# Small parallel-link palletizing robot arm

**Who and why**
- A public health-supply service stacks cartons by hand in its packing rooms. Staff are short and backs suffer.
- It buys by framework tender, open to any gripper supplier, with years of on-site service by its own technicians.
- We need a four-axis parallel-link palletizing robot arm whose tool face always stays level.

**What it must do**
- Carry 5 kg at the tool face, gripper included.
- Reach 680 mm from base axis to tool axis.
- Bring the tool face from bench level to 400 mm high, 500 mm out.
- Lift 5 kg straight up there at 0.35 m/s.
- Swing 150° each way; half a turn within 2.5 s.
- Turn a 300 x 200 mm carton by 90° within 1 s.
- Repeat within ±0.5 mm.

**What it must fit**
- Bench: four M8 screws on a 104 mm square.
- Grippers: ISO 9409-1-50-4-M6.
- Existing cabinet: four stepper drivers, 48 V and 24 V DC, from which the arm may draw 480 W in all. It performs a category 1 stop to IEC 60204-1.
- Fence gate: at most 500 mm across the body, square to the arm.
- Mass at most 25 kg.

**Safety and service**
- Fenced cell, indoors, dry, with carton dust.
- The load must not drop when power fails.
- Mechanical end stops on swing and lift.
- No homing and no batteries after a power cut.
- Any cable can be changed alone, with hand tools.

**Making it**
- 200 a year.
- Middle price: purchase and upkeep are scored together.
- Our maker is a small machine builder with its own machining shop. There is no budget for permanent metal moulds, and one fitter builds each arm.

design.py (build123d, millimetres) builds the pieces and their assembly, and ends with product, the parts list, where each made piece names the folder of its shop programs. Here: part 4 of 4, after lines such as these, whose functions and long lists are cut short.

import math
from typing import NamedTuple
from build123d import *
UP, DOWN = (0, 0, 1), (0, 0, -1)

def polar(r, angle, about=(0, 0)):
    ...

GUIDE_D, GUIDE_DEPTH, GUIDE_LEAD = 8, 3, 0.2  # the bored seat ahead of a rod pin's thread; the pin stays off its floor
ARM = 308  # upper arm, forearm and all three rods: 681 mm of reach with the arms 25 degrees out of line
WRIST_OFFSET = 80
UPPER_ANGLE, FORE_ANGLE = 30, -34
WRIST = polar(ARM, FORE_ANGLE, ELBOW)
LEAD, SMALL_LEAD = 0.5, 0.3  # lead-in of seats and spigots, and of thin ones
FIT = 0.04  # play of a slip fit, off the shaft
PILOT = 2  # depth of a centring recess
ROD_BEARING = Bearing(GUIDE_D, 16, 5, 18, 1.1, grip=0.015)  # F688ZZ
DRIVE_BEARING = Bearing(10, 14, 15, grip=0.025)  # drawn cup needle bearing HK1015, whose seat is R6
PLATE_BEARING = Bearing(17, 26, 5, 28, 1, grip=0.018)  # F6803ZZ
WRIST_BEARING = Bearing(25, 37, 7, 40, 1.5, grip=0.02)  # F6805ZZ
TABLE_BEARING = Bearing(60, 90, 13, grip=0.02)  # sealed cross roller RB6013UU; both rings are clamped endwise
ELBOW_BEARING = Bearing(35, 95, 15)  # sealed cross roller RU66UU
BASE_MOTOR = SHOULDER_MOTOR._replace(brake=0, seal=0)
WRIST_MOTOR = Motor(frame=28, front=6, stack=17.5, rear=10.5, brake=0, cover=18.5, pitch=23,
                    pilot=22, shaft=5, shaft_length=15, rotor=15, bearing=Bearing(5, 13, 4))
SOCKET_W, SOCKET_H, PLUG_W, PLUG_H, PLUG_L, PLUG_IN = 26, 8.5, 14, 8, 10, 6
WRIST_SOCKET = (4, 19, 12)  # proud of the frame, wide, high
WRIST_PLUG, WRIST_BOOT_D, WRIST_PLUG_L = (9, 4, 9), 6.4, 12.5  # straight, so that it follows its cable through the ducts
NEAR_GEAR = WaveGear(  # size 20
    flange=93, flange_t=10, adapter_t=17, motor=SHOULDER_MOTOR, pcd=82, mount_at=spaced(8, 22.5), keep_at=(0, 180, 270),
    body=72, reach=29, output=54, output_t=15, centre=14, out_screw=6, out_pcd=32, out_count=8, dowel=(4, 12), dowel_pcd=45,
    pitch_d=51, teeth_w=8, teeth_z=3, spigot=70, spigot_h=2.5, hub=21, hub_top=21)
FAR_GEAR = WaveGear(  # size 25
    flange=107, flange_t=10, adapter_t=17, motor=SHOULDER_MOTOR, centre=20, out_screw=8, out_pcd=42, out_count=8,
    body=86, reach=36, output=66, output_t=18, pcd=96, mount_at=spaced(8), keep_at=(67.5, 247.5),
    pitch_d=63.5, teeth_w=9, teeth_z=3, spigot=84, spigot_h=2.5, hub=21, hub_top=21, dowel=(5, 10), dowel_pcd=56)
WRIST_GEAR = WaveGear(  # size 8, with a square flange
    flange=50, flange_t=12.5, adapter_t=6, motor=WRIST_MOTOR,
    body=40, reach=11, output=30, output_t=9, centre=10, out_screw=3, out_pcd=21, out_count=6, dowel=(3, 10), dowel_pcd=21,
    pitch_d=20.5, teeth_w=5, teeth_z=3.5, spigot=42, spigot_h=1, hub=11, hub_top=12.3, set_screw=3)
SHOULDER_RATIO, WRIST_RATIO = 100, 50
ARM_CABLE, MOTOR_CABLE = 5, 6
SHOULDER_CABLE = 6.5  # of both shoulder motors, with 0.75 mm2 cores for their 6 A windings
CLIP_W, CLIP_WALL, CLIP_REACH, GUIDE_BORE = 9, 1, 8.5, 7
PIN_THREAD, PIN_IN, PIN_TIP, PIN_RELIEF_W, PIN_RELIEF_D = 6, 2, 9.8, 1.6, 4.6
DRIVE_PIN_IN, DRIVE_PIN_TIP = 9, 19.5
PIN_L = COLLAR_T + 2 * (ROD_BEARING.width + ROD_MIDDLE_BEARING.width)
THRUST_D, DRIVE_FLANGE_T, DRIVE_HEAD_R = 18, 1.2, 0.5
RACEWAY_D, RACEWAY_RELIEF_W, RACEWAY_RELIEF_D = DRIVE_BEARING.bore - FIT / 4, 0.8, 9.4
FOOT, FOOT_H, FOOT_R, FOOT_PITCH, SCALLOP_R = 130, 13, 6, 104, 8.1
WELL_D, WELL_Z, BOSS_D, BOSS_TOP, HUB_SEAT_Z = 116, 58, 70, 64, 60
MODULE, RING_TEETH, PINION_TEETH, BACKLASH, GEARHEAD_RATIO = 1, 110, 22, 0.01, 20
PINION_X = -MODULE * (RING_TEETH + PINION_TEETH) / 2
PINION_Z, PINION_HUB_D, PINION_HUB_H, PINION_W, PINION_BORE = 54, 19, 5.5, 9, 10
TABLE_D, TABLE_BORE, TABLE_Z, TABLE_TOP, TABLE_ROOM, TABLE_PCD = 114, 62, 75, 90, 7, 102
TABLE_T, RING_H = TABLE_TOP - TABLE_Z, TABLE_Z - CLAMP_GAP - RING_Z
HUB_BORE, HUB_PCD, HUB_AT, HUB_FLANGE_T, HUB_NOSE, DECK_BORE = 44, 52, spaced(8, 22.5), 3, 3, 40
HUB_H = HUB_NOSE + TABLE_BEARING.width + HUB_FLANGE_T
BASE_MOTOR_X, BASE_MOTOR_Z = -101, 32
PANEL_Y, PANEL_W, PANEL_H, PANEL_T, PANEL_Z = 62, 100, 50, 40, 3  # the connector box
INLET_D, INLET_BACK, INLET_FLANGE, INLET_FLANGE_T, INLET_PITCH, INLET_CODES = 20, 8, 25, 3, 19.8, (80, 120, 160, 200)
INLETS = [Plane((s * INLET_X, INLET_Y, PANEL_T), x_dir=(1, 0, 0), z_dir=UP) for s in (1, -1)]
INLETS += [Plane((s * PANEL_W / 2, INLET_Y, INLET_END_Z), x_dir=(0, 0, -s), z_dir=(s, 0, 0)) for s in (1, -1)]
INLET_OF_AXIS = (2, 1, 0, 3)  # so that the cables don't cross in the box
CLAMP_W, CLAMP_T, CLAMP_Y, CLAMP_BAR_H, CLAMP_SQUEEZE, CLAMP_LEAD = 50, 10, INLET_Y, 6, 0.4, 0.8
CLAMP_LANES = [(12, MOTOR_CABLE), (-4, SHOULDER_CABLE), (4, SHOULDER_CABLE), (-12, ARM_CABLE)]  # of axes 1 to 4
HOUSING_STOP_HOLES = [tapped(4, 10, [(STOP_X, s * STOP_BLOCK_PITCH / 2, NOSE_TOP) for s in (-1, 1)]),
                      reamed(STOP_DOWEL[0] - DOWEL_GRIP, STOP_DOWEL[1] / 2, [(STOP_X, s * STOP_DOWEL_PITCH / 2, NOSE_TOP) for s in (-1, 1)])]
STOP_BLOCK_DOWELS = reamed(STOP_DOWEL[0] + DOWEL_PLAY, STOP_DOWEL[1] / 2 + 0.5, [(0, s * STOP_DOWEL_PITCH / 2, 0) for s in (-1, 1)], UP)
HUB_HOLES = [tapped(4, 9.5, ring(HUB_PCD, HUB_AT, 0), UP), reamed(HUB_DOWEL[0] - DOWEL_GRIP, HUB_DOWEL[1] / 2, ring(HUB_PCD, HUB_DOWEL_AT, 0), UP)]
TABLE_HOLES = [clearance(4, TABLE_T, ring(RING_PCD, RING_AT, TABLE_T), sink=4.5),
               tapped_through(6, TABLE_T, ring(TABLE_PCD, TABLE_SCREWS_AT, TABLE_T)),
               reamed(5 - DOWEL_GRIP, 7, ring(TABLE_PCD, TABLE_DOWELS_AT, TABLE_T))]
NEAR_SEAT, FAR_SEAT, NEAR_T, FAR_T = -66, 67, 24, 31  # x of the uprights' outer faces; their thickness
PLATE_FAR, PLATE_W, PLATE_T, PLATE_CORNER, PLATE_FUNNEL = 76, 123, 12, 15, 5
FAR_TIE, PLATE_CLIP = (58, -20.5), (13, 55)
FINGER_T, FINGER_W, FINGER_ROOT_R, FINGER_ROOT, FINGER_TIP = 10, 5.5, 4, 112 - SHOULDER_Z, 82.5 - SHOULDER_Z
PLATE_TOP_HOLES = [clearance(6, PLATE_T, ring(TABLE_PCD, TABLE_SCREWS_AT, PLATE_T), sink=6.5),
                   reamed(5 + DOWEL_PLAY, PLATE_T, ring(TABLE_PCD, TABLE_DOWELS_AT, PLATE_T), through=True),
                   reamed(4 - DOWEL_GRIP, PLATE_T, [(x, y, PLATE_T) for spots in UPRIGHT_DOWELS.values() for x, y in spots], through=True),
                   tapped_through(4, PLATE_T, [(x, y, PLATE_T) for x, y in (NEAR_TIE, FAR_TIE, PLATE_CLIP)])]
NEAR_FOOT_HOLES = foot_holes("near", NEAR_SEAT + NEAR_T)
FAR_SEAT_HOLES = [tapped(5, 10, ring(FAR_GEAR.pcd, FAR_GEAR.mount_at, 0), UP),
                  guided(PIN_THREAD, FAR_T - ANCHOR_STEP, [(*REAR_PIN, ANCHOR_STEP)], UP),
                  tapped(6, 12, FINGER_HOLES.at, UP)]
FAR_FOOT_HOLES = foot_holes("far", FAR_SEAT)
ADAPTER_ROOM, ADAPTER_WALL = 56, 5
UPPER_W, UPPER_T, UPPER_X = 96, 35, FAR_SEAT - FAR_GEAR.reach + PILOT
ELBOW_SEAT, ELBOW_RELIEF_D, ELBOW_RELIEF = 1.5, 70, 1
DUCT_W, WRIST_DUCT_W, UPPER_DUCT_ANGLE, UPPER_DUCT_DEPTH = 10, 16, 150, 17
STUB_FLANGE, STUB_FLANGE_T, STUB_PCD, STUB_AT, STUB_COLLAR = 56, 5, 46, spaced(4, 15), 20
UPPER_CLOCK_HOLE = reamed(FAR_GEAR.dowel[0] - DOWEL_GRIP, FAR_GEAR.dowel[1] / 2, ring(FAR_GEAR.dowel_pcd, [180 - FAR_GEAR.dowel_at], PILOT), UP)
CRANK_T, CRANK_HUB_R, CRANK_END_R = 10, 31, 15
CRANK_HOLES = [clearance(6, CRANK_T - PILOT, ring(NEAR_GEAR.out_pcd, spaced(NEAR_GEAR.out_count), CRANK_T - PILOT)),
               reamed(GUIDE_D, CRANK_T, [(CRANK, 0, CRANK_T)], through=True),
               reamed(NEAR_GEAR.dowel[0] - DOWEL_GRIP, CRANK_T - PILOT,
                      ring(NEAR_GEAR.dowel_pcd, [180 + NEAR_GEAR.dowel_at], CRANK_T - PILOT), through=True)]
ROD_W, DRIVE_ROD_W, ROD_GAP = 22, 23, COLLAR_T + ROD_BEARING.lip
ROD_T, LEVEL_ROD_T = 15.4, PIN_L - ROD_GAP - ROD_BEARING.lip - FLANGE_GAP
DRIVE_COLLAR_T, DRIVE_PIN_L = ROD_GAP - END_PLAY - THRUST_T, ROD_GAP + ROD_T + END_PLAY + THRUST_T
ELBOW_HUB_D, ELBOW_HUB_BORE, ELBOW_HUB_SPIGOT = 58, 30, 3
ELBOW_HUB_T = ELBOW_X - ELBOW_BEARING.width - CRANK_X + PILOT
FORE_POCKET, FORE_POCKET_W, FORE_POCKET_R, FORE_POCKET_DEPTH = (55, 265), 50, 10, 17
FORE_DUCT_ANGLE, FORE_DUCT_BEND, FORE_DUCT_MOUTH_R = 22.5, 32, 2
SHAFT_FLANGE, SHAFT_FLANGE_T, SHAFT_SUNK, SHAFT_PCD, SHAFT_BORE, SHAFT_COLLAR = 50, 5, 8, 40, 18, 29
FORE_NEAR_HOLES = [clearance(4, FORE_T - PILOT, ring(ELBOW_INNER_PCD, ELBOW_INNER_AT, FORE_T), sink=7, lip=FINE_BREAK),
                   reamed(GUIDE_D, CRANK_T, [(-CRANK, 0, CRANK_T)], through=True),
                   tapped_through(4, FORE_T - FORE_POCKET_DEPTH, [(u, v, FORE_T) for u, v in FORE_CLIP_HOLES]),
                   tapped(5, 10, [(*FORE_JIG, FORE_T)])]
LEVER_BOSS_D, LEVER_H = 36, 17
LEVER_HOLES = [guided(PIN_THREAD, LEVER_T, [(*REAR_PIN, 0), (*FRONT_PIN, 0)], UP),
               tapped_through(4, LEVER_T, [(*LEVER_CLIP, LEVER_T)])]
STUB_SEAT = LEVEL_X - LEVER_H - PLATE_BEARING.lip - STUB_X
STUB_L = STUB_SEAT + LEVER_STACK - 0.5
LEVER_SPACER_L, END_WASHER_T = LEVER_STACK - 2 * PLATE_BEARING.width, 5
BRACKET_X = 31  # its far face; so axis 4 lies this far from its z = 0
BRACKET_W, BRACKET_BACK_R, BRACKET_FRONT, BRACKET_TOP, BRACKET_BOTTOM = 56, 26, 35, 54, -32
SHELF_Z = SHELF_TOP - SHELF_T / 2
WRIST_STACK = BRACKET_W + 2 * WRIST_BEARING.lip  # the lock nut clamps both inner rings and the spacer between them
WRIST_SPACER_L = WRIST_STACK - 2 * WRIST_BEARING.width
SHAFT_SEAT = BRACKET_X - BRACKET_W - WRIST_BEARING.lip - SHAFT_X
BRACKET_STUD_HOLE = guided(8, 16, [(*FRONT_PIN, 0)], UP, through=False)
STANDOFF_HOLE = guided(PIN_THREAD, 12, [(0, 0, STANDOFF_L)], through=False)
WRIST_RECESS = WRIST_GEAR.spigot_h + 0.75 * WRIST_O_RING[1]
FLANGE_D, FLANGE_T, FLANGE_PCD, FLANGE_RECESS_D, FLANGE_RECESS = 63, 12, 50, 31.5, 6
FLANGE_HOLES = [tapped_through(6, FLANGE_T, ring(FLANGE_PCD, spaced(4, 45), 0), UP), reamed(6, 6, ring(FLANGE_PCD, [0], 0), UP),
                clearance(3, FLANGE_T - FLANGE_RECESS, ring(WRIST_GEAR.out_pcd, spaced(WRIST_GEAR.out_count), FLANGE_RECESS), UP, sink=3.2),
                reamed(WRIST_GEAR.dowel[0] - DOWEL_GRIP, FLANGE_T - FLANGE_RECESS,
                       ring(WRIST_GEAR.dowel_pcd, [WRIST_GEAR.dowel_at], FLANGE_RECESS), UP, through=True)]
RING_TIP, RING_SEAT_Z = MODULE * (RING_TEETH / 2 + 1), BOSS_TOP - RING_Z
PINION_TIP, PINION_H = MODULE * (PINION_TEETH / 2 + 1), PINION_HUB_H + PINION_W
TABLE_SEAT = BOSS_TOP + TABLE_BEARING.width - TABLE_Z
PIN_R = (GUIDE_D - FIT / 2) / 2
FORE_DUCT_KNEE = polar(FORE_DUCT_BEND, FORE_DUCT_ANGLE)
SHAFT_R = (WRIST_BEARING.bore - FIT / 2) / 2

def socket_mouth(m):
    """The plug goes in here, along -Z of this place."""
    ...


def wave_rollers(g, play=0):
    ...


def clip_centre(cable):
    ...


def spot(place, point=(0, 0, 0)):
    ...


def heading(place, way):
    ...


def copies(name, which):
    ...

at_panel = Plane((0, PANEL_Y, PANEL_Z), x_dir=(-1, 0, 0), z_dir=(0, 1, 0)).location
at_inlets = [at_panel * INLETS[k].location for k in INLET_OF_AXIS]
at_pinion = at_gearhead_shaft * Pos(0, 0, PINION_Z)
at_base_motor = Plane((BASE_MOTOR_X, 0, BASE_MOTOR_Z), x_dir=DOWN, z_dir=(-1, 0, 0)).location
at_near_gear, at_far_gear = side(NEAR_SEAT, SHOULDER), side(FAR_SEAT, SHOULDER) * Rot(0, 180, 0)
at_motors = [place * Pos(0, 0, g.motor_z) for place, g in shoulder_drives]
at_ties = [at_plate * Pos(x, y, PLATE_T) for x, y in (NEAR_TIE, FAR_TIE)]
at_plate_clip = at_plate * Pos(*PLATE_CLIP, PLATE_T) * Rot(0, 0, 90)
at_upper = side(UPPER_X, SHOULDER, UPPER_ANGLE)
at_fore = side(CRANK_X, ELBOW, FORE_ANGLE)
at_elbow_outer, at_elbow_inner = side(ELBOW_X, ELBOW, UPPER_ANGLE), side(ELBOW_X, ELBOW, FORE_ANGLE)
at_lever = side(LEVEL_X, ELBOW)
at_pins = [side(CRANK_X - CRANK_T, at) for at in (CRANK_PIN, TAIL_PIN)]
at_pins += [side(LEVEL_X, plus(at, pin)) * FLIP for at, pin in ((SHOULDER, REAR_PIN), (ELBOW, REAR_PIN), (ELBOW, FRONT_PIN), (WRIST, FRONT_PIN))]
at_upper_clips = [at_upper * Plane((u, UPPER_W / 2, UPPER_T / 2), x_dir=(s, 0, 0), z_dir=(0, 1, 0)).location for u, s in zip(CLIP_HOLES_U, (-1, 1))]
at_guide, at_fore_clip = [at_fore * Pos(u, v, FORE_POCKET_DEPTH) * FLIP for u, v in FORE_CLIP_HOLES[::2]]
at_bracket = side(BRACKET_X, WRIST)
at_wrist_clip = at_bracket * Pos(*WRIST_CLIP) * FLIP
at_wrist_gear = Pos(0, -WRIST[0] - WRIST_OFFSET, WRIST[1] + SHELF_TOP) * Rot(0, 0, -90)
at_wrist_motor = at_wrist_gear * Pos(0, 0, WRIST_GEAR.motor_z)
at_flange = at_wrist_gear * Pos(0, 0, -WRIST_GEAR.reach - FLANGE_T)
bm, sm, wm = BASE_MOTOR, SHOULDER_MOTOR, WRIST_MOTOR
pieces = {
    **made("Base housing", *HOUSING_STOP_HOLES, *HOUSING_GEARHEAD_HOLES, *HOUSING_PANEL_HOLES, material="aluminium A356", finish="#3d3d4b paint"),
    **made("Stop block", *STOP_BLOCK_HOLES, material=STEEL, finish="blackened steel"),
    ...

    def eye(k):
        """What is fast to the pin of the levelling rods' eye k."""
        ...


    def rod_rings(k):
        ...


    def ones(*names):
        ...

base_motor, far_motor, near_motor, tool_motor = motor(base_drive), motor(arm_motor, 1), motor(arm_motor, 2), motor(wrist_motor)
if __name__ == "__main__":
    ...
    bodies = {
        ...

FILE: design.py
        "front rod": ["Levelling rod-2"] + rod_rings(2),
        "wrist": ones("Wrist bracket", "Rod standoff", "Wrist reducer case", "Wrist circular spline", "Wrist adapter", "Wrist O-ring", "Wrist plug")
        + tool_motor[1] + copies("Wrist bearing outer ring", 2) + eye(4) + ["Cable clip-4", "Clip screw-4"]
        + copies("Wrist reducer screw", 4) + copies("Wrist adapter screw", 4) + copies("Wrist motor screw", 4),
        "flange": ones("Tool flange", "Wrist reducer output", "Wrist flexspline", "Wrist sealing cap", "Wrist output dowel")
        + copies("Flange screw, thread lock", 6),
        "tool rotor": tool_motor[2] + ones("Wrist wave generator", "Wrist wave bearing", "Wrist set screw"),
    }

    # ------------------------------------------------------------ Joints
    NEAR, FAR, AHEAD, BEHIND = (-1, 0, 0), (1, 0, 0), (0, -1, 0), (0, 1, 0)
    eyes = [spot(pin, (0, 0, ROD_GAP + ROD_T / 2)) for pin in at_pins]

    def hinge(name, on, moves, at, axis=NEAR, span=None):
        return {"name": name, "type": "hinge", "on": on, "moves": moves, "at": at, "axis": list(axis), **({"range": span} if span else {})}

    def rollers_at(place, g):
        return spot(place, (0, 0, wave_rollers(g)[1][1]))

    def rotor_at(place, m):
        return spot(place, (0, 0, m.front + m.stack / 2))

    # ------------------------------------------------------------ Cables
    def via(body, point, way, place=Pos()):
        return [body, spot(place, point), heading(place, Vector(way).normalized())]

    def quarter(body, corner, come, go, r, place=Pos()):
        """A quarter turn of radius r inside that corner."""
        come, go = Vector(come), Vector(go)
        centre = Vector(corner) + (go - come) * r
        return [via(body, centre + (come * s - go * c) * r, come * c + go * s, place) for c, s in (polar(1, a) for a in (0, 45, 90))]

    def from_inlet(k):
        return via("base", (0, 0, -INLET_BACK), DOWN, at_inlets[k])

    def through_clamp(k):
        """From the socket of axis k + 1 into the clamp, and out of it."""
        x, (side, y, z) = CLAMP_LANES[k][0], INLETS[INLET_OF_AXIS[k]].origin
        lane = [via("base", (x, CLAMP_Y, depth), DOWN, at_panel) for depth in (0, -CLAMP_T)]
        if z < PANEL_T:
            bend = quarter("base", (x, y, z), (-math.copysign(1, side), 0, 0), DOWN, BEND, at_panel)[:2]
        else:  # two equal arcs
            run = z - INLET_BACK
            slant = 2 * math.atan((x - side) / run)
            bend = [via("base", ((x + side) / 2, y, run / 2), (math.sin(slant), 0, -math.cos(slant)), at_panel)]
        return [from_inlet(k), *bend, *lane]

    def up_the_axis(k, out):
        """From the clamp up through the sleeve, and over onto the turret plate: the length that twists."""
        x, y = TWIST_LANES[k]
        level = TABLE_TOP + PLATE_T + clip_centre(CLAMP_LANES[k][1])
        inward = Vector(x + CLAMP_LANES[k][0], y + CLAMP_T - PANEL_Y, 0).normalized()
        return [*through_clamp(k), *quarter("base", (x, y, PANEL_Z + CLAMP_Y), inward, UP, FLEX_BEND),
                *quarter("turret", (x, y, level), UP, Vector(out).normalized(), FLEX_BEND)]

    def into_plug(body, place, m=sm):
        return via(body, (0, 0, WRIST_PLUG_L if m is WRIST_MOTOR else PLUG_L), UP, place * socket_mouth(m))

    def cable(d, *through):
        return {"d": d, "finish": "black rubber", "through": list(through)}

    BEND, WRIST_BEND, FLEX_BEND = 3 * MOTOR_CABLE, 3 * ARM_CABLE + 1, 25
    TWIST_LANES = {1: (1.5, -5), 2: (-5, 0), 3: (6.5, 3)}  # where the cables of axes 2 to 4 stand in the sleeve
    beside_gearhead = BASE_MOTOR.frame / 2 + SOCKET_H / 2
    wrist_plug_at = (WRIST_OFFSET + (wm.frame + WRIST_SOCKET[0]) / 2, spot(at_wrist_motor * socket_mouth(wm))[2] - WRIST[1],
                     BRACKET_X - WRIST_SOCKET[1] / 2 - WRIST_PLUG_L - WRIST_BEND)
    duct = (*polar(-1, UPPER_DUCT_ANGLE), 0)
    lane = UPPER_T / 2 - CLIP_REACH
    in_clip, in_tie, in_guide = [(0, CLIP_REACH, clip_centre(d)) for d in (ARM_CABLE, SHOULDER_CABLE, GUIDE_BORE)]

    # ------------------------------------------------------------ Order of assembly
    def put(names, way=None, travel=40):
        return {"put": [names] if isinstance(names, str) else names, **({"from": list(way), "travel": travel} if way else {})}

    def group(name, *steps):
        return {"group": name, "steps": list(steps)}

    def rings(name, k):
        return [f"{name} inner ring-{k}", f"{name} outer ring-{k}"]

    def back(way):
        return [-v for v in way]

    def capped_reducer(name, out):
        """It lies on the press's anvil with its output's face, and the cap is pressed in through the open cup: no bearing takes the force."""
        return group(f"{name.lower()} reducer",
                     put(ones(f"{name} reducer output", f"{name} flexspline", f"{name} circular spline", f"{name} reducer case")),
                     put(f"{name} sealing cap-1", out))

    def dowelled(link, name, way):
        """The dowel that clocks a link on its reducer is pressed into the bare link, on the anvil."""
        return group(link.lower(), put(f"{link}-1"), put(f"{name} output dowel-1", way))

    def shoulder_side(name, k, out, buffers, motor_copies, screws):
        """An upright with its buffers, reducer and motor; out is the way that the motor points.
        The wave generator is keyed and screwed to the motor on the bench, where its depth is gauged from the adapter's face."""
        return [put(f"{name} upright-1"), put(copies("Stop buffer", buffers), back(out)), put(copies("Buffer screw", buffers), back(out)),
                capped_reducer(name, out), put(f"@{name.lower()} reducer", out, 60),
                group(f"{name.lower()} motor", put(motor_copies), put(copies("Encoder cover screw", (2 * k + 3, 2 * k + 4)), out),
                      put(f"Wave generator key-{k}", heading(at_motors[k - 1], (1, 0, 0)), 10),
                      put(f"Motor O-ring-{k}", back(out)), put(f"{name} adapter-1", back(out), 50),
                      put(copies("Arm motor screw", range(4 * k - 3, 4 * k + 1)), out, 140),
                      put(ones(f"{name} wave generator", f"{name} wave bearing"), back(out)),
                      put(f"Wave generator screw-{k}", back(out)), put(f"{name} O-ring-1", back(out), 20)),
                put(f"@{name.lower()} motor", out), put(screws, out, 140)]

    def rod_group(name, k):
        """Levelling rod k with its eight bearings."""
        inner, outer = (4 * k - 3, 4 * k - 1), (4 * k - 2, 4 * k)
        return group(name, put(f"Levelling rod-{k}"), *[put(rings("Rod bearing", n), NEAR, 15) for n in inner],
                     *[put(rings("Rod middle bearing", n), FAR, 20) for n in inner + outer],
                     *[put(rings("Rod bearing", n), FAR, 15) for n in outer])

    def socket_in(k, letter):
        out = heading(at_inlets[k], UP)
        return [put(f"Base socket {letter}-1", out), put(copies("Socket screw", range(4 * k + 1, 4 * k + 5)), out)]

    under_socket = ["Adapter screw-5"] + copies("Reducer screw", (14, 15))  # these are laid in from below; a key passes the socket
    near_screws = [c for c in copies("Adapter screw", (3, 4)) + copies("Reducer screw", range(9, 17)) if c not in under_socket]
    order = [
        put("Base housing-1"), put("Grease nipple-1", BEHIND), put(copies("Stop block dowel", 2), UP),
        put("Stop block-1", UP), put(copies("Stop block screw", 2), UP), put("Turn stop screw-1", UP),

        group("turret", put("Ring gear-1"), put(rings("Table bearing", 1), UP), put("Bearing hub-1", UP), put("Hub dowel-1", DOWN),
              put("Cable sleeve-1", UP), put("Output table-1", UP), put(copies("Table screw", 6), UP), put(copies("Table dowel", 2), UP),
              group("turret plate", put("Turret plate-1"), put(copies("Upright dowel", 4), UP)),
              put("@turret plate", UP), put(copies("Turret plate screw", 4), UP),
              put(copies("Tie mount", 2), UP), put(copies("Clip screw", (6, 7)), UP),
              group("near side", *shoulder_side("Near", 2, NEAR, [3], near_motor[0], near_screws),
                    put(under_socket) | {"path": [[-45, 0, 0], [0, 0, -60]]},
                    dowelled("Crank", "Near", NEAR), put("@crank", FAR), put(copies("Crank screw", 8), FAR)),
              group("far side", *shoulder_side("Far", 1, FAR, [1, 2], far_motor[0], copies("Adapter screw", 2) + copies("Reducer screw", 8)),
                    dowelled("Upper arm", "Far", FAR), put("@upper arm", NEAR, 60), put(copies("Upper arm screw", 8), NEAR, 60)),
              put("@near side", UP), put("@far side", UP, 160), put(copies("Upright screw", 8), DOWN),
              put("Stop finger-1", FAR), put(copies("Stop finger screw", 2), FAR)),
        put("@turret", UP), put(copies("Hub screw", 8), DOWN, 75),
        group("base drive", put(base_motor[0]), put(copies("Encoder cover screw", 4), NEAR),
              put(copies("Base motor screw", 4), NEAR, 90), put("Pinion key-1", heading(at_pinion, (1, 0, 0)), 10),
              put("Pinion-1", UP), put("Pinion set screw-1", heading(at_pinion, (1, 0, 0)), 15)),
        # The pinion goes in slack; the cams push it up to the ring gear's high spot, and only then are the gearhead's screws drawn tight.
        put("@base drive", DOWN, 80), put(copies("Mesh cam", 2), DOWN, 70), put(copies("Gearhead screw", 4), DOWN, 70),
        put(rings("Elbow bearing", 1), NEAR), put(copies("Elbow bearing screw", 8), NEAR),
        put("Elbow buffer-1", NEAR), put("Elbow hub-1", NEAR),
        group("forearm", put("Forearm-1"), put("Wrist shaft-1", FAR), put(copies("Wrist shaft screw", 4), FAR, 80),
              put("Stop yoke-1", FAR), put(copies("Yoke screw", 2), FAR)),
        put("@forearm", NEAR, 100), put(copies("Forearm screw", 8), NEAR, 60),
        put("Stub shaft-1", FAR), put(copies("Stub shaft screw", 4), FAR),
        group("elbow plate", put("Elbow plate-1"), put(rings("Elbow plate bearing", 1), NEAR),
              put("Elbow spacer-1", FAR), put(rings("Elbow plate bearing", 2), FAR)),
        put("@elbow plate", FAR), put("End washer-1", FAR), put("End washer screw-1", FAR),
        group("wrist", put("Wrist bracket-1"), put(rings("Wrist bearing", 1), NEAR),
              put("Wrist spacer-1", FAR, 70), put(rings("Wrist bearing", 2), FAR), put("Rod standoff-1", FAR),
              capped_reducer("Wrist", UP), put("@wrist reducer", UP, 90),
              group("wrist motor", put(tool_motor[0]), put("Wrist adapter-1", DOWN),
                    put(copies("Wrist motor screw", 4), DOWN), put(ones("Wrist wave generator", "Wrist wave bearing"), DOWN),
                    put("Wrist set screw-1", AHEAD), put("Wrist O-ring-1", DOWN)),
              put("@wrist motor", UP, 80), put(copies("Wrist adapter screw", 4), UP, 80),
              put(copies("Wrist reducer screw", 4), UP, 90), dowelled("Tool flange", "Wrist", DOWN),
              put("@tool flange", DOWN), put(copies("Flange screw, thread lock", 6), DOWN)),
        put("@wrist", FAR, 80), put("Lock nut-1", FAR),
        group("drive rod", put("Drive rod-1"), *[put([f"Drive bearing cup-{k}", f"Drive bearing needles-{k}"], NEAR, 20) for k in (1, 2)],
              put(copies("Thrust washer", (3, 4)), NEAR, 10), put(copies("Drive pin", 2), NEAR, 50),
              put(copies("Thrust washer", 2), FAR, 30), put(copies("Drive collar", 2), FAR, 30)),
        put("@drive rod", NEAR, 180), put(copies("Drive pin nut", 2), FAR, 12),
        put(copies("Rod collar", 4), FAR, 20), rod_group("rear rod", 1), put("@rear rod", FAR, 180), put(copies("Rod pin", 2), FAR),
        rod_group("front rod", 2), put("@front rod", FAR), put(copies("Rod pin", (3, 4)), FAR),
        # The cables go through the box and are clamped to it; then their plugs are led up the sleeve and along the arm, and the clips go round them.
        group("connector box", put("Connector box-1"), put("Clamp saddle-1", AHEAD), put(copies("Clamp saddle screw", 2), AHEAD),
              *[step for k, letter in enumerate("ABCD") for step in socket_in(k, letter)],
              put("Clamp bar-1", UP), put(copies("Clamp bar screw", 2), UP)),
        put("@connector box", BEHIND), put(copies("Connector box screw", 2), BEHIND, 60),
        put("Cable clip-5", BEHIND, 20), put("Clip screw-5", UP, 15),
        put(copies("Cable clip", 2), heading(at_upper, (0, 1, 0)), 15), put(copies("Clip screw", 2), heading(at_upper, (0, 1, 0)), 15),
        put(["Cable clip-3", "Cable guide-1"], FAR, 25), put(copies("Clip screw", (3, 8)), FAR, 25),
        put("Cable clip-4", FAR, 15), put("Clip screw-4", FAR, 15),
        put("Motor plug-1", FAR, 15), put("Motor plug-2", NEAR, 15), put("Motor plug-3", FAR, 15), put("Wrist plug-1", FAR, 20),
        put("Base socket lever-1", BEHIND, 15), put(copies("Socket lever", 2), DOWN, 15),
    ]

    # ------------------------------------------------------------ Tolerances
    def placed(*patterns, zone=0.03):
        """Reamed holes, by a point on each one's axis."""
        return [{"at": list(Vector(p) + Vector(h.way) * h.depth / 2), "d": h.d, "size": "H7", "position": zone} for h in patterns for p in h.at]

    def bored(*seats, zone=0.05, size="H7"):
        return [{"at": list(at), "d": d, "size": size, "position": zone, "ra": 1.6} for at, d in seats]

    def journals(*seats, size="js6", ra=0.8):
        """Outside diameters, by their height on the piece's axis."""
        return [{"at": [0, 0, z], "d": d, "size": size, "ra": ra} for z, d in seats]

    def pin_seats(*patterns, zone=0.03):
        """The seats that set the short sides of the parallelograms."""
        return bored(*[(Vector(p) + Vector(h.way) * (h.guide or h.depth) / 2, GUIDE_D) for h in patterns for p in h.at], zone=zone)

    def faced(x, y, *heights, band=0.02):
        """Faces that set a length, by a point on each."""
        return [{"at": [x, y, z], "place": band} for z in heights]

    def adapter_seats(g):
        """Its thickness sets the wave generator's depth."""
        return (bored(((0, 0, g.spigot_h - 0.5), g.spigot), ((0, 0, g.adapter_t - ADAPTER_WALL / 2), g.motor.pilot))
                + faced(*polar(g.flange / 2 - 1, 10), 0, g.adapter_t, band=0.03))

    def rod_eyes(bearing):
        return bored(*[((u, 0, ROD_T / 2), bearing.seat) for u in (0, ARM)], size="JS6")

    close_sizes = {
        "Base housing": bored(((0, 0, BOSS_TOP - HUB_NOSE / 2), TABLE_BEARING.bore)) + placed(HOUSING_STOP_HOLES[1]),
        "Stop block": placed(STOP_BLOCK_DOWELS),
        "Bearing hub": journals((HUB_H / 2, TABLE_BEARING.bore - FIT / 2), size="h6") + placed(HUB_HOLES[1], zone=0.05),
        "Ring gear": bored(((0, 0, (RING_SEAT_Z + RING_H) / 2), TABLE_BEARING.seat), zone=0.02),
        "Pinion": bored(((0, 0, PINION_H / 2), PINION_BORE), zone=0.02),
        "Output table": placed(TABLE_HOLES[2]) + bored(((0, 0, TABLE_SEAT / 2), TABLE_BEARING.outside)),
        "Turret plate": placed(*PLATE_TOP_HOLES[1:3]),
        "Near upright": placed(NEAR_FOOT_HOLES[1]) + bored(((0, 0, NEAR_T / 2), NEAR_GEAR.body)),
        "Far upright": placed(FAR_FOOT_HOLES[1]) + bored(((0, 0, FAR_T / 2), FAR_GEAR.body)) + pin_seats(FAR_SEAT_HOLES[1]),
        "Near adapter": adapter_seats(NEAR_GEAR),
        "Far adapter": adapter_seats(FAR_GEAR),
        "Upper arm": bored(((0, 0, PILOT / 2), FAR_GEAR.output), ((ARM, 0, PILOT / 2), STUB_FLANGE),
                           ((ARM, 0, UPPER_T - ELBOW_SEAT / 2), ELBOW_BEARING.outside)) + placed(UPPER_CLOCK_HOLE, zone=0.05),
        "Crank": bored(((0, 0, CRANK_T - PILOT / 2), NEAR_GEAR.output), zone=0.03) + pin_seats(CRANK_HOLES[1]) + placed(CRANK_HOLES[2], zone=0.05),
        "Elbow hub": journals((-ELBOW_HUB_SPIGOT / 2, ELBOW_BEARING.bore - FIT), (ELBOW_HUB_T / 2, ELBOW_HUB_D - FIT), size="js7"),
        "Forearm": bored(((0, 0, PILOT / 2), ELBOW_HUB_D), ((ARM, 0, SHAFT_SUNK / 2), SHAFT_FLANGE)) + pin_seats(FORE_NEAR_HOLES[1], zone=0.05),
        "Elbow plate": bored(((0, 0, LEVER_H / 2), PLATE_BEARING.seat), zone=0.03, size="JS6") + pin_seats(LEVER_HOLES[0])
        + faced(PLATE_BEARING.flange / 2, 0, 0, LEVER_H),
        "Elbow spacer": faced(STUB_COLLAR / 2 - LEAD, 0, 0, LEVER_SPACER_L),
        "Wrist spacer": faced(SHAFT_COLLAR / 2 - LEAD, 0, 0, WRIST_SPACER_L),
        "Stub shaft": journals(((STUB_SEAT + STUB_L) / 2, PLATE_BEARING.bore - FIT / 2)) + journals((STUB_FLANGE_T / 2, STUB_FLANGE - FIT), size="js7"),
        "Wrist shaft": journals((SHAFT_SEAT + WRIST_STACK / 2, 2 * SHAFT_R)) + journals((SHAFT_FLANGE_T / 2, SHAFT_FLANGE - FIT), size="js7"),
        "Wrist bracket": bored(((0, 0, BRACKET_W / 2), WRIST_BEARING.seat), size="JS6") + faced(WRIST_BEARING.flange / 2, 0, 0, BRACKET_W)
        + bored(((WRIST_OFFSET, SHELF_Z, BRACKET_X), WRIST_GEAR.body)) + pin_seats(BRACKET_STUD_HOLE),
        "Rod standoff": journals((-PIN_IN / 2, 2 * PIN_R)) + pin_seats(STANDOFF_HOLE),
        "Rod pin": journals((PIN_L / 2, 2 * PIN_R)),
        "Drive pin": journals((-DRIVE_PIN_IN / 2, 2 * PIN_R)) + journals((DRIVE_PIN_L / 2, RACEWAY_D), size="js5", ra=0.2)
        + faced(THRUST_D / 2 - 1, 0, DRIVE_PIN_L, band=0.05) + faced((PIN_R + RACEWAY_D / 2) / 2, 0, DRIVE_COLLAR_T, band=0.05),
        "Drive rod": rod_eyes(DRIVE_BEARING) + faced(THRUST_D / 2, 0, 0, ROD_T, band=0.05),
        "Levelling rod": rod_eyes(ROD_BEARING),
        "Wrist adapter": bored(((0, 0, WRIST_RECESS / 2), WRIST_GEAR.spigot), ((0, 0, WRIST_GEAR.adapter_t - 1), WRIST_MOTOR.pilot)),
        "Tool flange": bored(((0, 0, FLANGE_RECESS / 2), FLANGE_RECESS_D)) + placed(FLANGE_HOLES[1], FLANGE_HOLES[3], zone=0.05)
        + journals((FLANGE_T / 4, FLANGE_D), size="h8") + journals((FLANGE_T + PILOT / 2, WRIST_GEAR.centre - FIT), size="js7"),
    }

    product = {
        "name": "Four-axis parallel-link palletizing robot arm",
        "yearly": 200,
        "pieces": pieces,
        "bodies": bodies,
        "joins": [["Table bearing outer ring-1", "Ring gear-1", "press"],
                  *[[c, "Output table-1", "press"] for c in copies("Table dowel", 2)],
                  *[[c, "Turret plate-1", "press"] for c in copies("Upright dowel", 4)],
                  *[[c, "Drive rod-1", "press"] for c in copies("Drive bearing cup", 2)],
                  *[[c, f"Levelling rod-{k}", "press"] for k in (1, 2) for c in rod_rings(k)],
                  *[[c, "Elbow plate-1", "press"] for c in copies("Elbow plate bearing outer ring", 2)],
                  *[[c, "Wrist bracket-1", "press"] for c in copies("Wrist bearing outer ring", 2)],
                  *[[f"{which} sealing cap-1", f"{which} reducer output-1", "press"] for which in ("Far", "Near", "Wrist")],
                  *[[f"{which} output dowel-1", f"{link}-1", "press"]
                    for which, link in (("Far", "Upper arm"), ("Near", "Crank"), ("Wrist", "Tool flange"))],
                  *[[c, "Base housing-1", "press"] for c in copies("Stop block dowel", 2)], ["Hub dowel-1", "Bearing hub-1", "press"],
                  ["Cable sleeve-1", "Bearing hub-1", "press"],
                  ["Base socket lever-1", "Base motor socket-1", "clamp"],
                  *[[f"Socket lever-{k}", f"Arm motor socket-{k}", "clamp"] for k in (1, 2)],
                  ["Wrist plug-1", "Wrist motor socket-1", "snap"]],
        # Shoulder and crank each have their whole range, but not in every pairing: the controller keeps upper arm and forearm
        # 25 to 156 degrees out of line, and the elbow's buffer stops them 3 degrees further on, clear of both dead centres.
        # At 25 degrees axis 4 stands 681 out; the drive rod pulls 0.55 kN there with 5 kg, 1.23 kN at the drive's peak, and 1.47 kN at the buffer.
        # Each of its needle bearings is rated 8.8 kN static, which covers that with the pin's tilt.
        # A buffer lies 1 to 3 degrees beyond each end of shoulder and crank, and the stop finger 8.5 beyond the base's.
        "joints": [
            hinge("base", "base", "turret", [0, 0, BOSS_TOP + TABLE_BEARING.width / 2], UP, [-165, 165]),
            hinge("shoulder", "turret", "upper arm", rollers_at(at_far_gear, FAR_GEAR), span=[2 - UPPER_ANGLE, 122 - UPPER_ANGLE]),
            hinge("crank", "turret", "crank", rollers_at(at_near_gear, NEAR_GEAR), span=[-90 - FORE_ANGLE, 20 - FORE_ANGLE])
            | {"after": {"shoulder": 20}},
            hinge("elbow", "upper arm", "forearm", spot(at_elbow_outer, (0, 0, ELBOW_BEARING.width / 2))),
            hinge("wrist pivot", "forearm", "wrist", spot(at_bracket, (0, 0, BRACKET_W / 2))),
            hinge("tool", "wrist", "flange", rollers_at(at_wrist_gear, WRIST_GEAR), UP, [-180, 180]),
            hinge("drive rod", "crank", "drive rod", eyes[0]),
            hinge("rear rod", "turret", "rear rod", eyes[2]),
            hinge("elbow plate", "upper arm", "elbow plate", spot(at_lever, (0, 0, LEVER_H / 2))),
            hinge("front rod", "elbow plate", "front rod", eyes[4]),
            hinge("base pinion", "base", "base pinion", [PINION_X, 0, BASE_MOTOR_Z], UP),
            hinge("base rotor", "base", "base rotor", rotor_at(at_base_motor, bm)),
            hinge("shoulder rotor", "turret", "shoulder rotor", rotor_at(at_motors[0], sm)),
            hinge("crank rotor", "turret", "crank rotor", rotor_at(at_motors[1], sm)),
            hinge("tool rotor", "wrist", "tool rotor", rotor_at(at_wrist_motor, wm), UP)],
        "loops": [{"between": pair, "at": eyes[k], "axis": list(NEAR)}
                  for k, pair in ((1, ["drive rod", "forearm"]), (3, ["rear rod", "elbow plate"]), (5, ["front rod", "wrist"]))],
        "couples": [
            {"follows": "base pinion", "drive": "base", "ratio": -RING_TEETH / PINION_TEETH, "between": ones("Pinion", "Ring gear")},
            {"follows": "base rotor", "drive": "base pinion", "ratio": GEARHEAD_RATIO,
             "between": ones("Base motor rotor", "Gearhead face gear"), "unit": True},
            {"follows": "shoulder rotor", "drive": "shoulder", "ratio": -SHOULDER_RATIO,
             "between": ones("Far wave bearing", "Far flexspline"), "unit": True},
            {"follows": "crank rotor", "drive": "crank", "ratio": -SHOULDER_RATIO,
             "between": ones("Near wave bearing", "Near flexspline"), "unit": True},
            {"follows": "tool rotor", "drive": "tool", "ratio": -WRIST_RATIO,
             "between": ones("Wrist wave bearing", "Wrist flexspline"), "unit": True}],
        # Torques are those at low speed; a stepper's falls as it speeds up. Shoulder and crank have high-speed windings: after the reducer's loss
        # the shoulder keeps 55 N m to 40 degrees a second and 42 N m at 80. Driver 3 limits the crank motor to 4 A, which leaves two thirds
        # of that and spares the shoulder's bearing. The base's peak is what its gearhead bears:
        # driver 1 limits the motor's current, so that a stall overloads neither gearhead nor stop finger.
        "drives": [
            {"joint": "base", "by": ones("Base motor stator", "Base motor rotor"), "rated": 20, "peak": 34, "speed": 120},
            {"joint": "shoulder", "by": ones("Arm motor stator", "Arm motor rotor"), "rated": 55, "peak": 70, "speed": 80, "brake": True},
            {"joint": "crank", "by": ["Arm motor stator-2", "Arm motor rotor-2"], "rated": 37, "peak": 47, "speed": 80, "brake": True},
            {"joint": "tool", "by": ones("Wrist motor stator", "Wrist motor rotor"), "rated": 1.8, "peak": 3.3, "speed": 230}],
        "tools": [{"on": "Tool flange-1", "at": spot(at_flange), "payload_kg": 5}],
        # Supply, from the cabinet through the four base sockets: motor rail 48 V DC, 16 A, for axes 1 to 3; motor rail 24 V DC, 2 A,
        # for axis 4; control rail 24 V DC, 1.5 A, for encoders and brakes.
        # Each driver has its fuse (the base's 5 A, shoulder's and crank's 8 A, the wrist's 2.5 A), the control rail 2 A.
        # The cabinet's stop button makes a stop of category 1 (IEC 60204-1): the drivers brake all axes to rest, the base within 0.41 s,
        # and after 0.5 s a timed safety relay opens both motor rails and the brakes close. When the 48 V rail fails, a relay drops out
        # and puts 8 ohms across each winding of the base motor, which brakes the base with some 20 N m, in about 25 degrees.
        # Each axis has one ready-made cable: loose high-flex cores in a braided sleeve, four for the windings, two shielded pairs for the encoder
        # (5 V, 0.1 A), two for a brake, and earth. It is threaded in from its base socket, motor plug first, and can be changed alone.
        # Cables 2 to 4 twist on the base's axis, 160 mm free between the clamp and their ties on the turret: 165 degrees shear a core
        # by 1.5% and a pair by 1.8%, and no bend there is under R25, twelve times the thickest of them.
        #   Cable 1, socket A: driver 1 to the base motor (3.8 A winding, limited to 1.6 A) and its encoder.
        #   Cable 2, socket B: driver 2 to the shoulder motor (6 A), its encoder and its brake (0.25 A, the driver's brake output).
        #   Cable 3, socket C: driver 3 to the crank motor (6 A winding, limited to 4 A), its encoder and its brake (0.25 A, the driver's brake output).
        #   Cable 4, socket D: driver 4 to the wrist motor (1.6 A) and its encoder.
        "cables": [
            cable(MOTOR_CABLE, *through_clamp(0), *quarter("base", (-CLAMP_LANES[0][0], PANEL_Y - CLAMP_T - BEND, PANEL_Z + CLAMP_Y), AHEAD, NEAR, BEND)[1:],
                  via("base", (-100, beside_gearhead, 30), NEAR), into_plug("base", at_base_motor, bm)),
            cable(SHOULDER_CABLE, *up_the_axis(1, (1, -0.2, 0)), via("turret", in_tie, FAR, at_ties[1]),
                  via("turret", (FAR_SEAT + FINGER_T, CLIP_REACH + FAR_TIE[1], 107), (1, 0, 0.15)),
                  via("turret", (102, -9, 118), (1, 0.2, 0.8)), via("turret", (144, -1, 140.5), FAR), into_plug("turret", at_motors[0])),
            cable(SHOULDER_CABLE, *up_the_axis(2, (-1, 0.2, 0)), via("turret", in_tie, NEAR, at_ties[0]),
                  via("turret", (-93, 7, 121), (-1, -0.1, 1.1)), via("turret", (-130, 2, 140.5), (-1, -0.1, 0)), into_plug("turret", at_motors[1])),
            cable(ARM_CABLE, *up_the_axis(3, BEHIND), via("turret", in_clip, FAR, at_plate_clip),
                  via("turret", (5, 100, 150), UP), via("upper arm", (-40, 64, UPPER_T - lane), (1, 0.1, 0), at_upper),
                  via("upper arm", in_clip, NEAR, at_upper_clips[0]), via("upper arm", (70, UPPER_W / 2 + 4, UPPER_T - lane), FAR, at_upper),
                  via("upper arm", in_clip, FAR, at_upper_clips[1]),
                  via("upper arm", (ARM - 105, UPPER_W / 2 + clip_centre(ARM_CABLE) + 1, lane), FAR, at_upper),
                  via("upper arm", (*polar(85, UPPER_DUCT_ANGLE, (ARM, 0)), lane), duct, at_upper),
                  *quarter("upper arm", (ARM, 0, lane), duct, UP, BEND, at_upper),
                  *quarter("forearm", (0, 0, 9), UP, (*polar(1, FORE_DUCT_ANGLE), 0), BEND, at_fore),
                  via("forearm", (38, FORE_DUCT_KNEE[1] - 0.5, 10), FAR, at_fore),
                  via("forearm", in_guide, FAR, at_guide), via("forearm", in_clip, FAR, at_fore_clip),
                  via("forearm", (FORE_POCKET[1] + 2, 0.5, 14), FAR, at_fore), *quarter("forearm", (ARM, 0, 14), FAR, DOWN, BEND, at_fore),
                  *quarter("wrist", (0, 0, -21), DOWN, (*polar(1, 200), 0), WRIST_BEND, at_bracket),
                  *[via("wrist", (*polar(BEND, a, (-21, 11.5)), z), (*polar(1, a - 90), rise), at_bracket)
                    for a, z, rise in ((235, -20.5, 0.1), (180, -18, 0.2), (135, -14.5, 0.3), (90, -10, 0.3))],
                  via("wrist", in_clip, FAR, at_wrist_clip), via("wrist", (BRACKET_FRONT, 30, -4), FAR, at_bracket),
                  *quarter("wrist", wrist_plug_at, FAR, UP, WRIST_BEND, at_bracket)[:2], into_plug("wrist", at_wrist_motor, wm))],
        "order": order,
        "tolerances": {name: {"general": "ISO 2768-mK", "features": features} for name, features in close_sizes.items()},
        "show": [{"move": {"shoulder": 6, "crank": -10}, "seconds": 0.8},
                 {"move": {"shoulder": 50, "crank": 20}, "seconds": 1.2},
                 {"move": {"base": 110, "tool": -110}, "seconds": 1.4},
                 {"move": {"shoulder": -5, "crank": 5, "tool": 90}, "seconds": 1.3},
                 {"move": {"shoulder": 35, "crank": 0, "base": 50}, "seconds": 0.9},
                 {"move": {"shoulder": 0, "base": 0, "tool": 0}, "seconds": 0.9}],
        "stands": False,  # it is bolted down, inside a fence: crank and rods run open
        "mounted": ["Base housing-1"],
        "spec": {"grams": 17600,
                 "volts": 48, "watts": 480, "mates": [["Base housing-1", f"holes {FOOT_PITCH}"], ["Tool flange-1", f"PCD {FLANGE_PCD}"]]},
    }
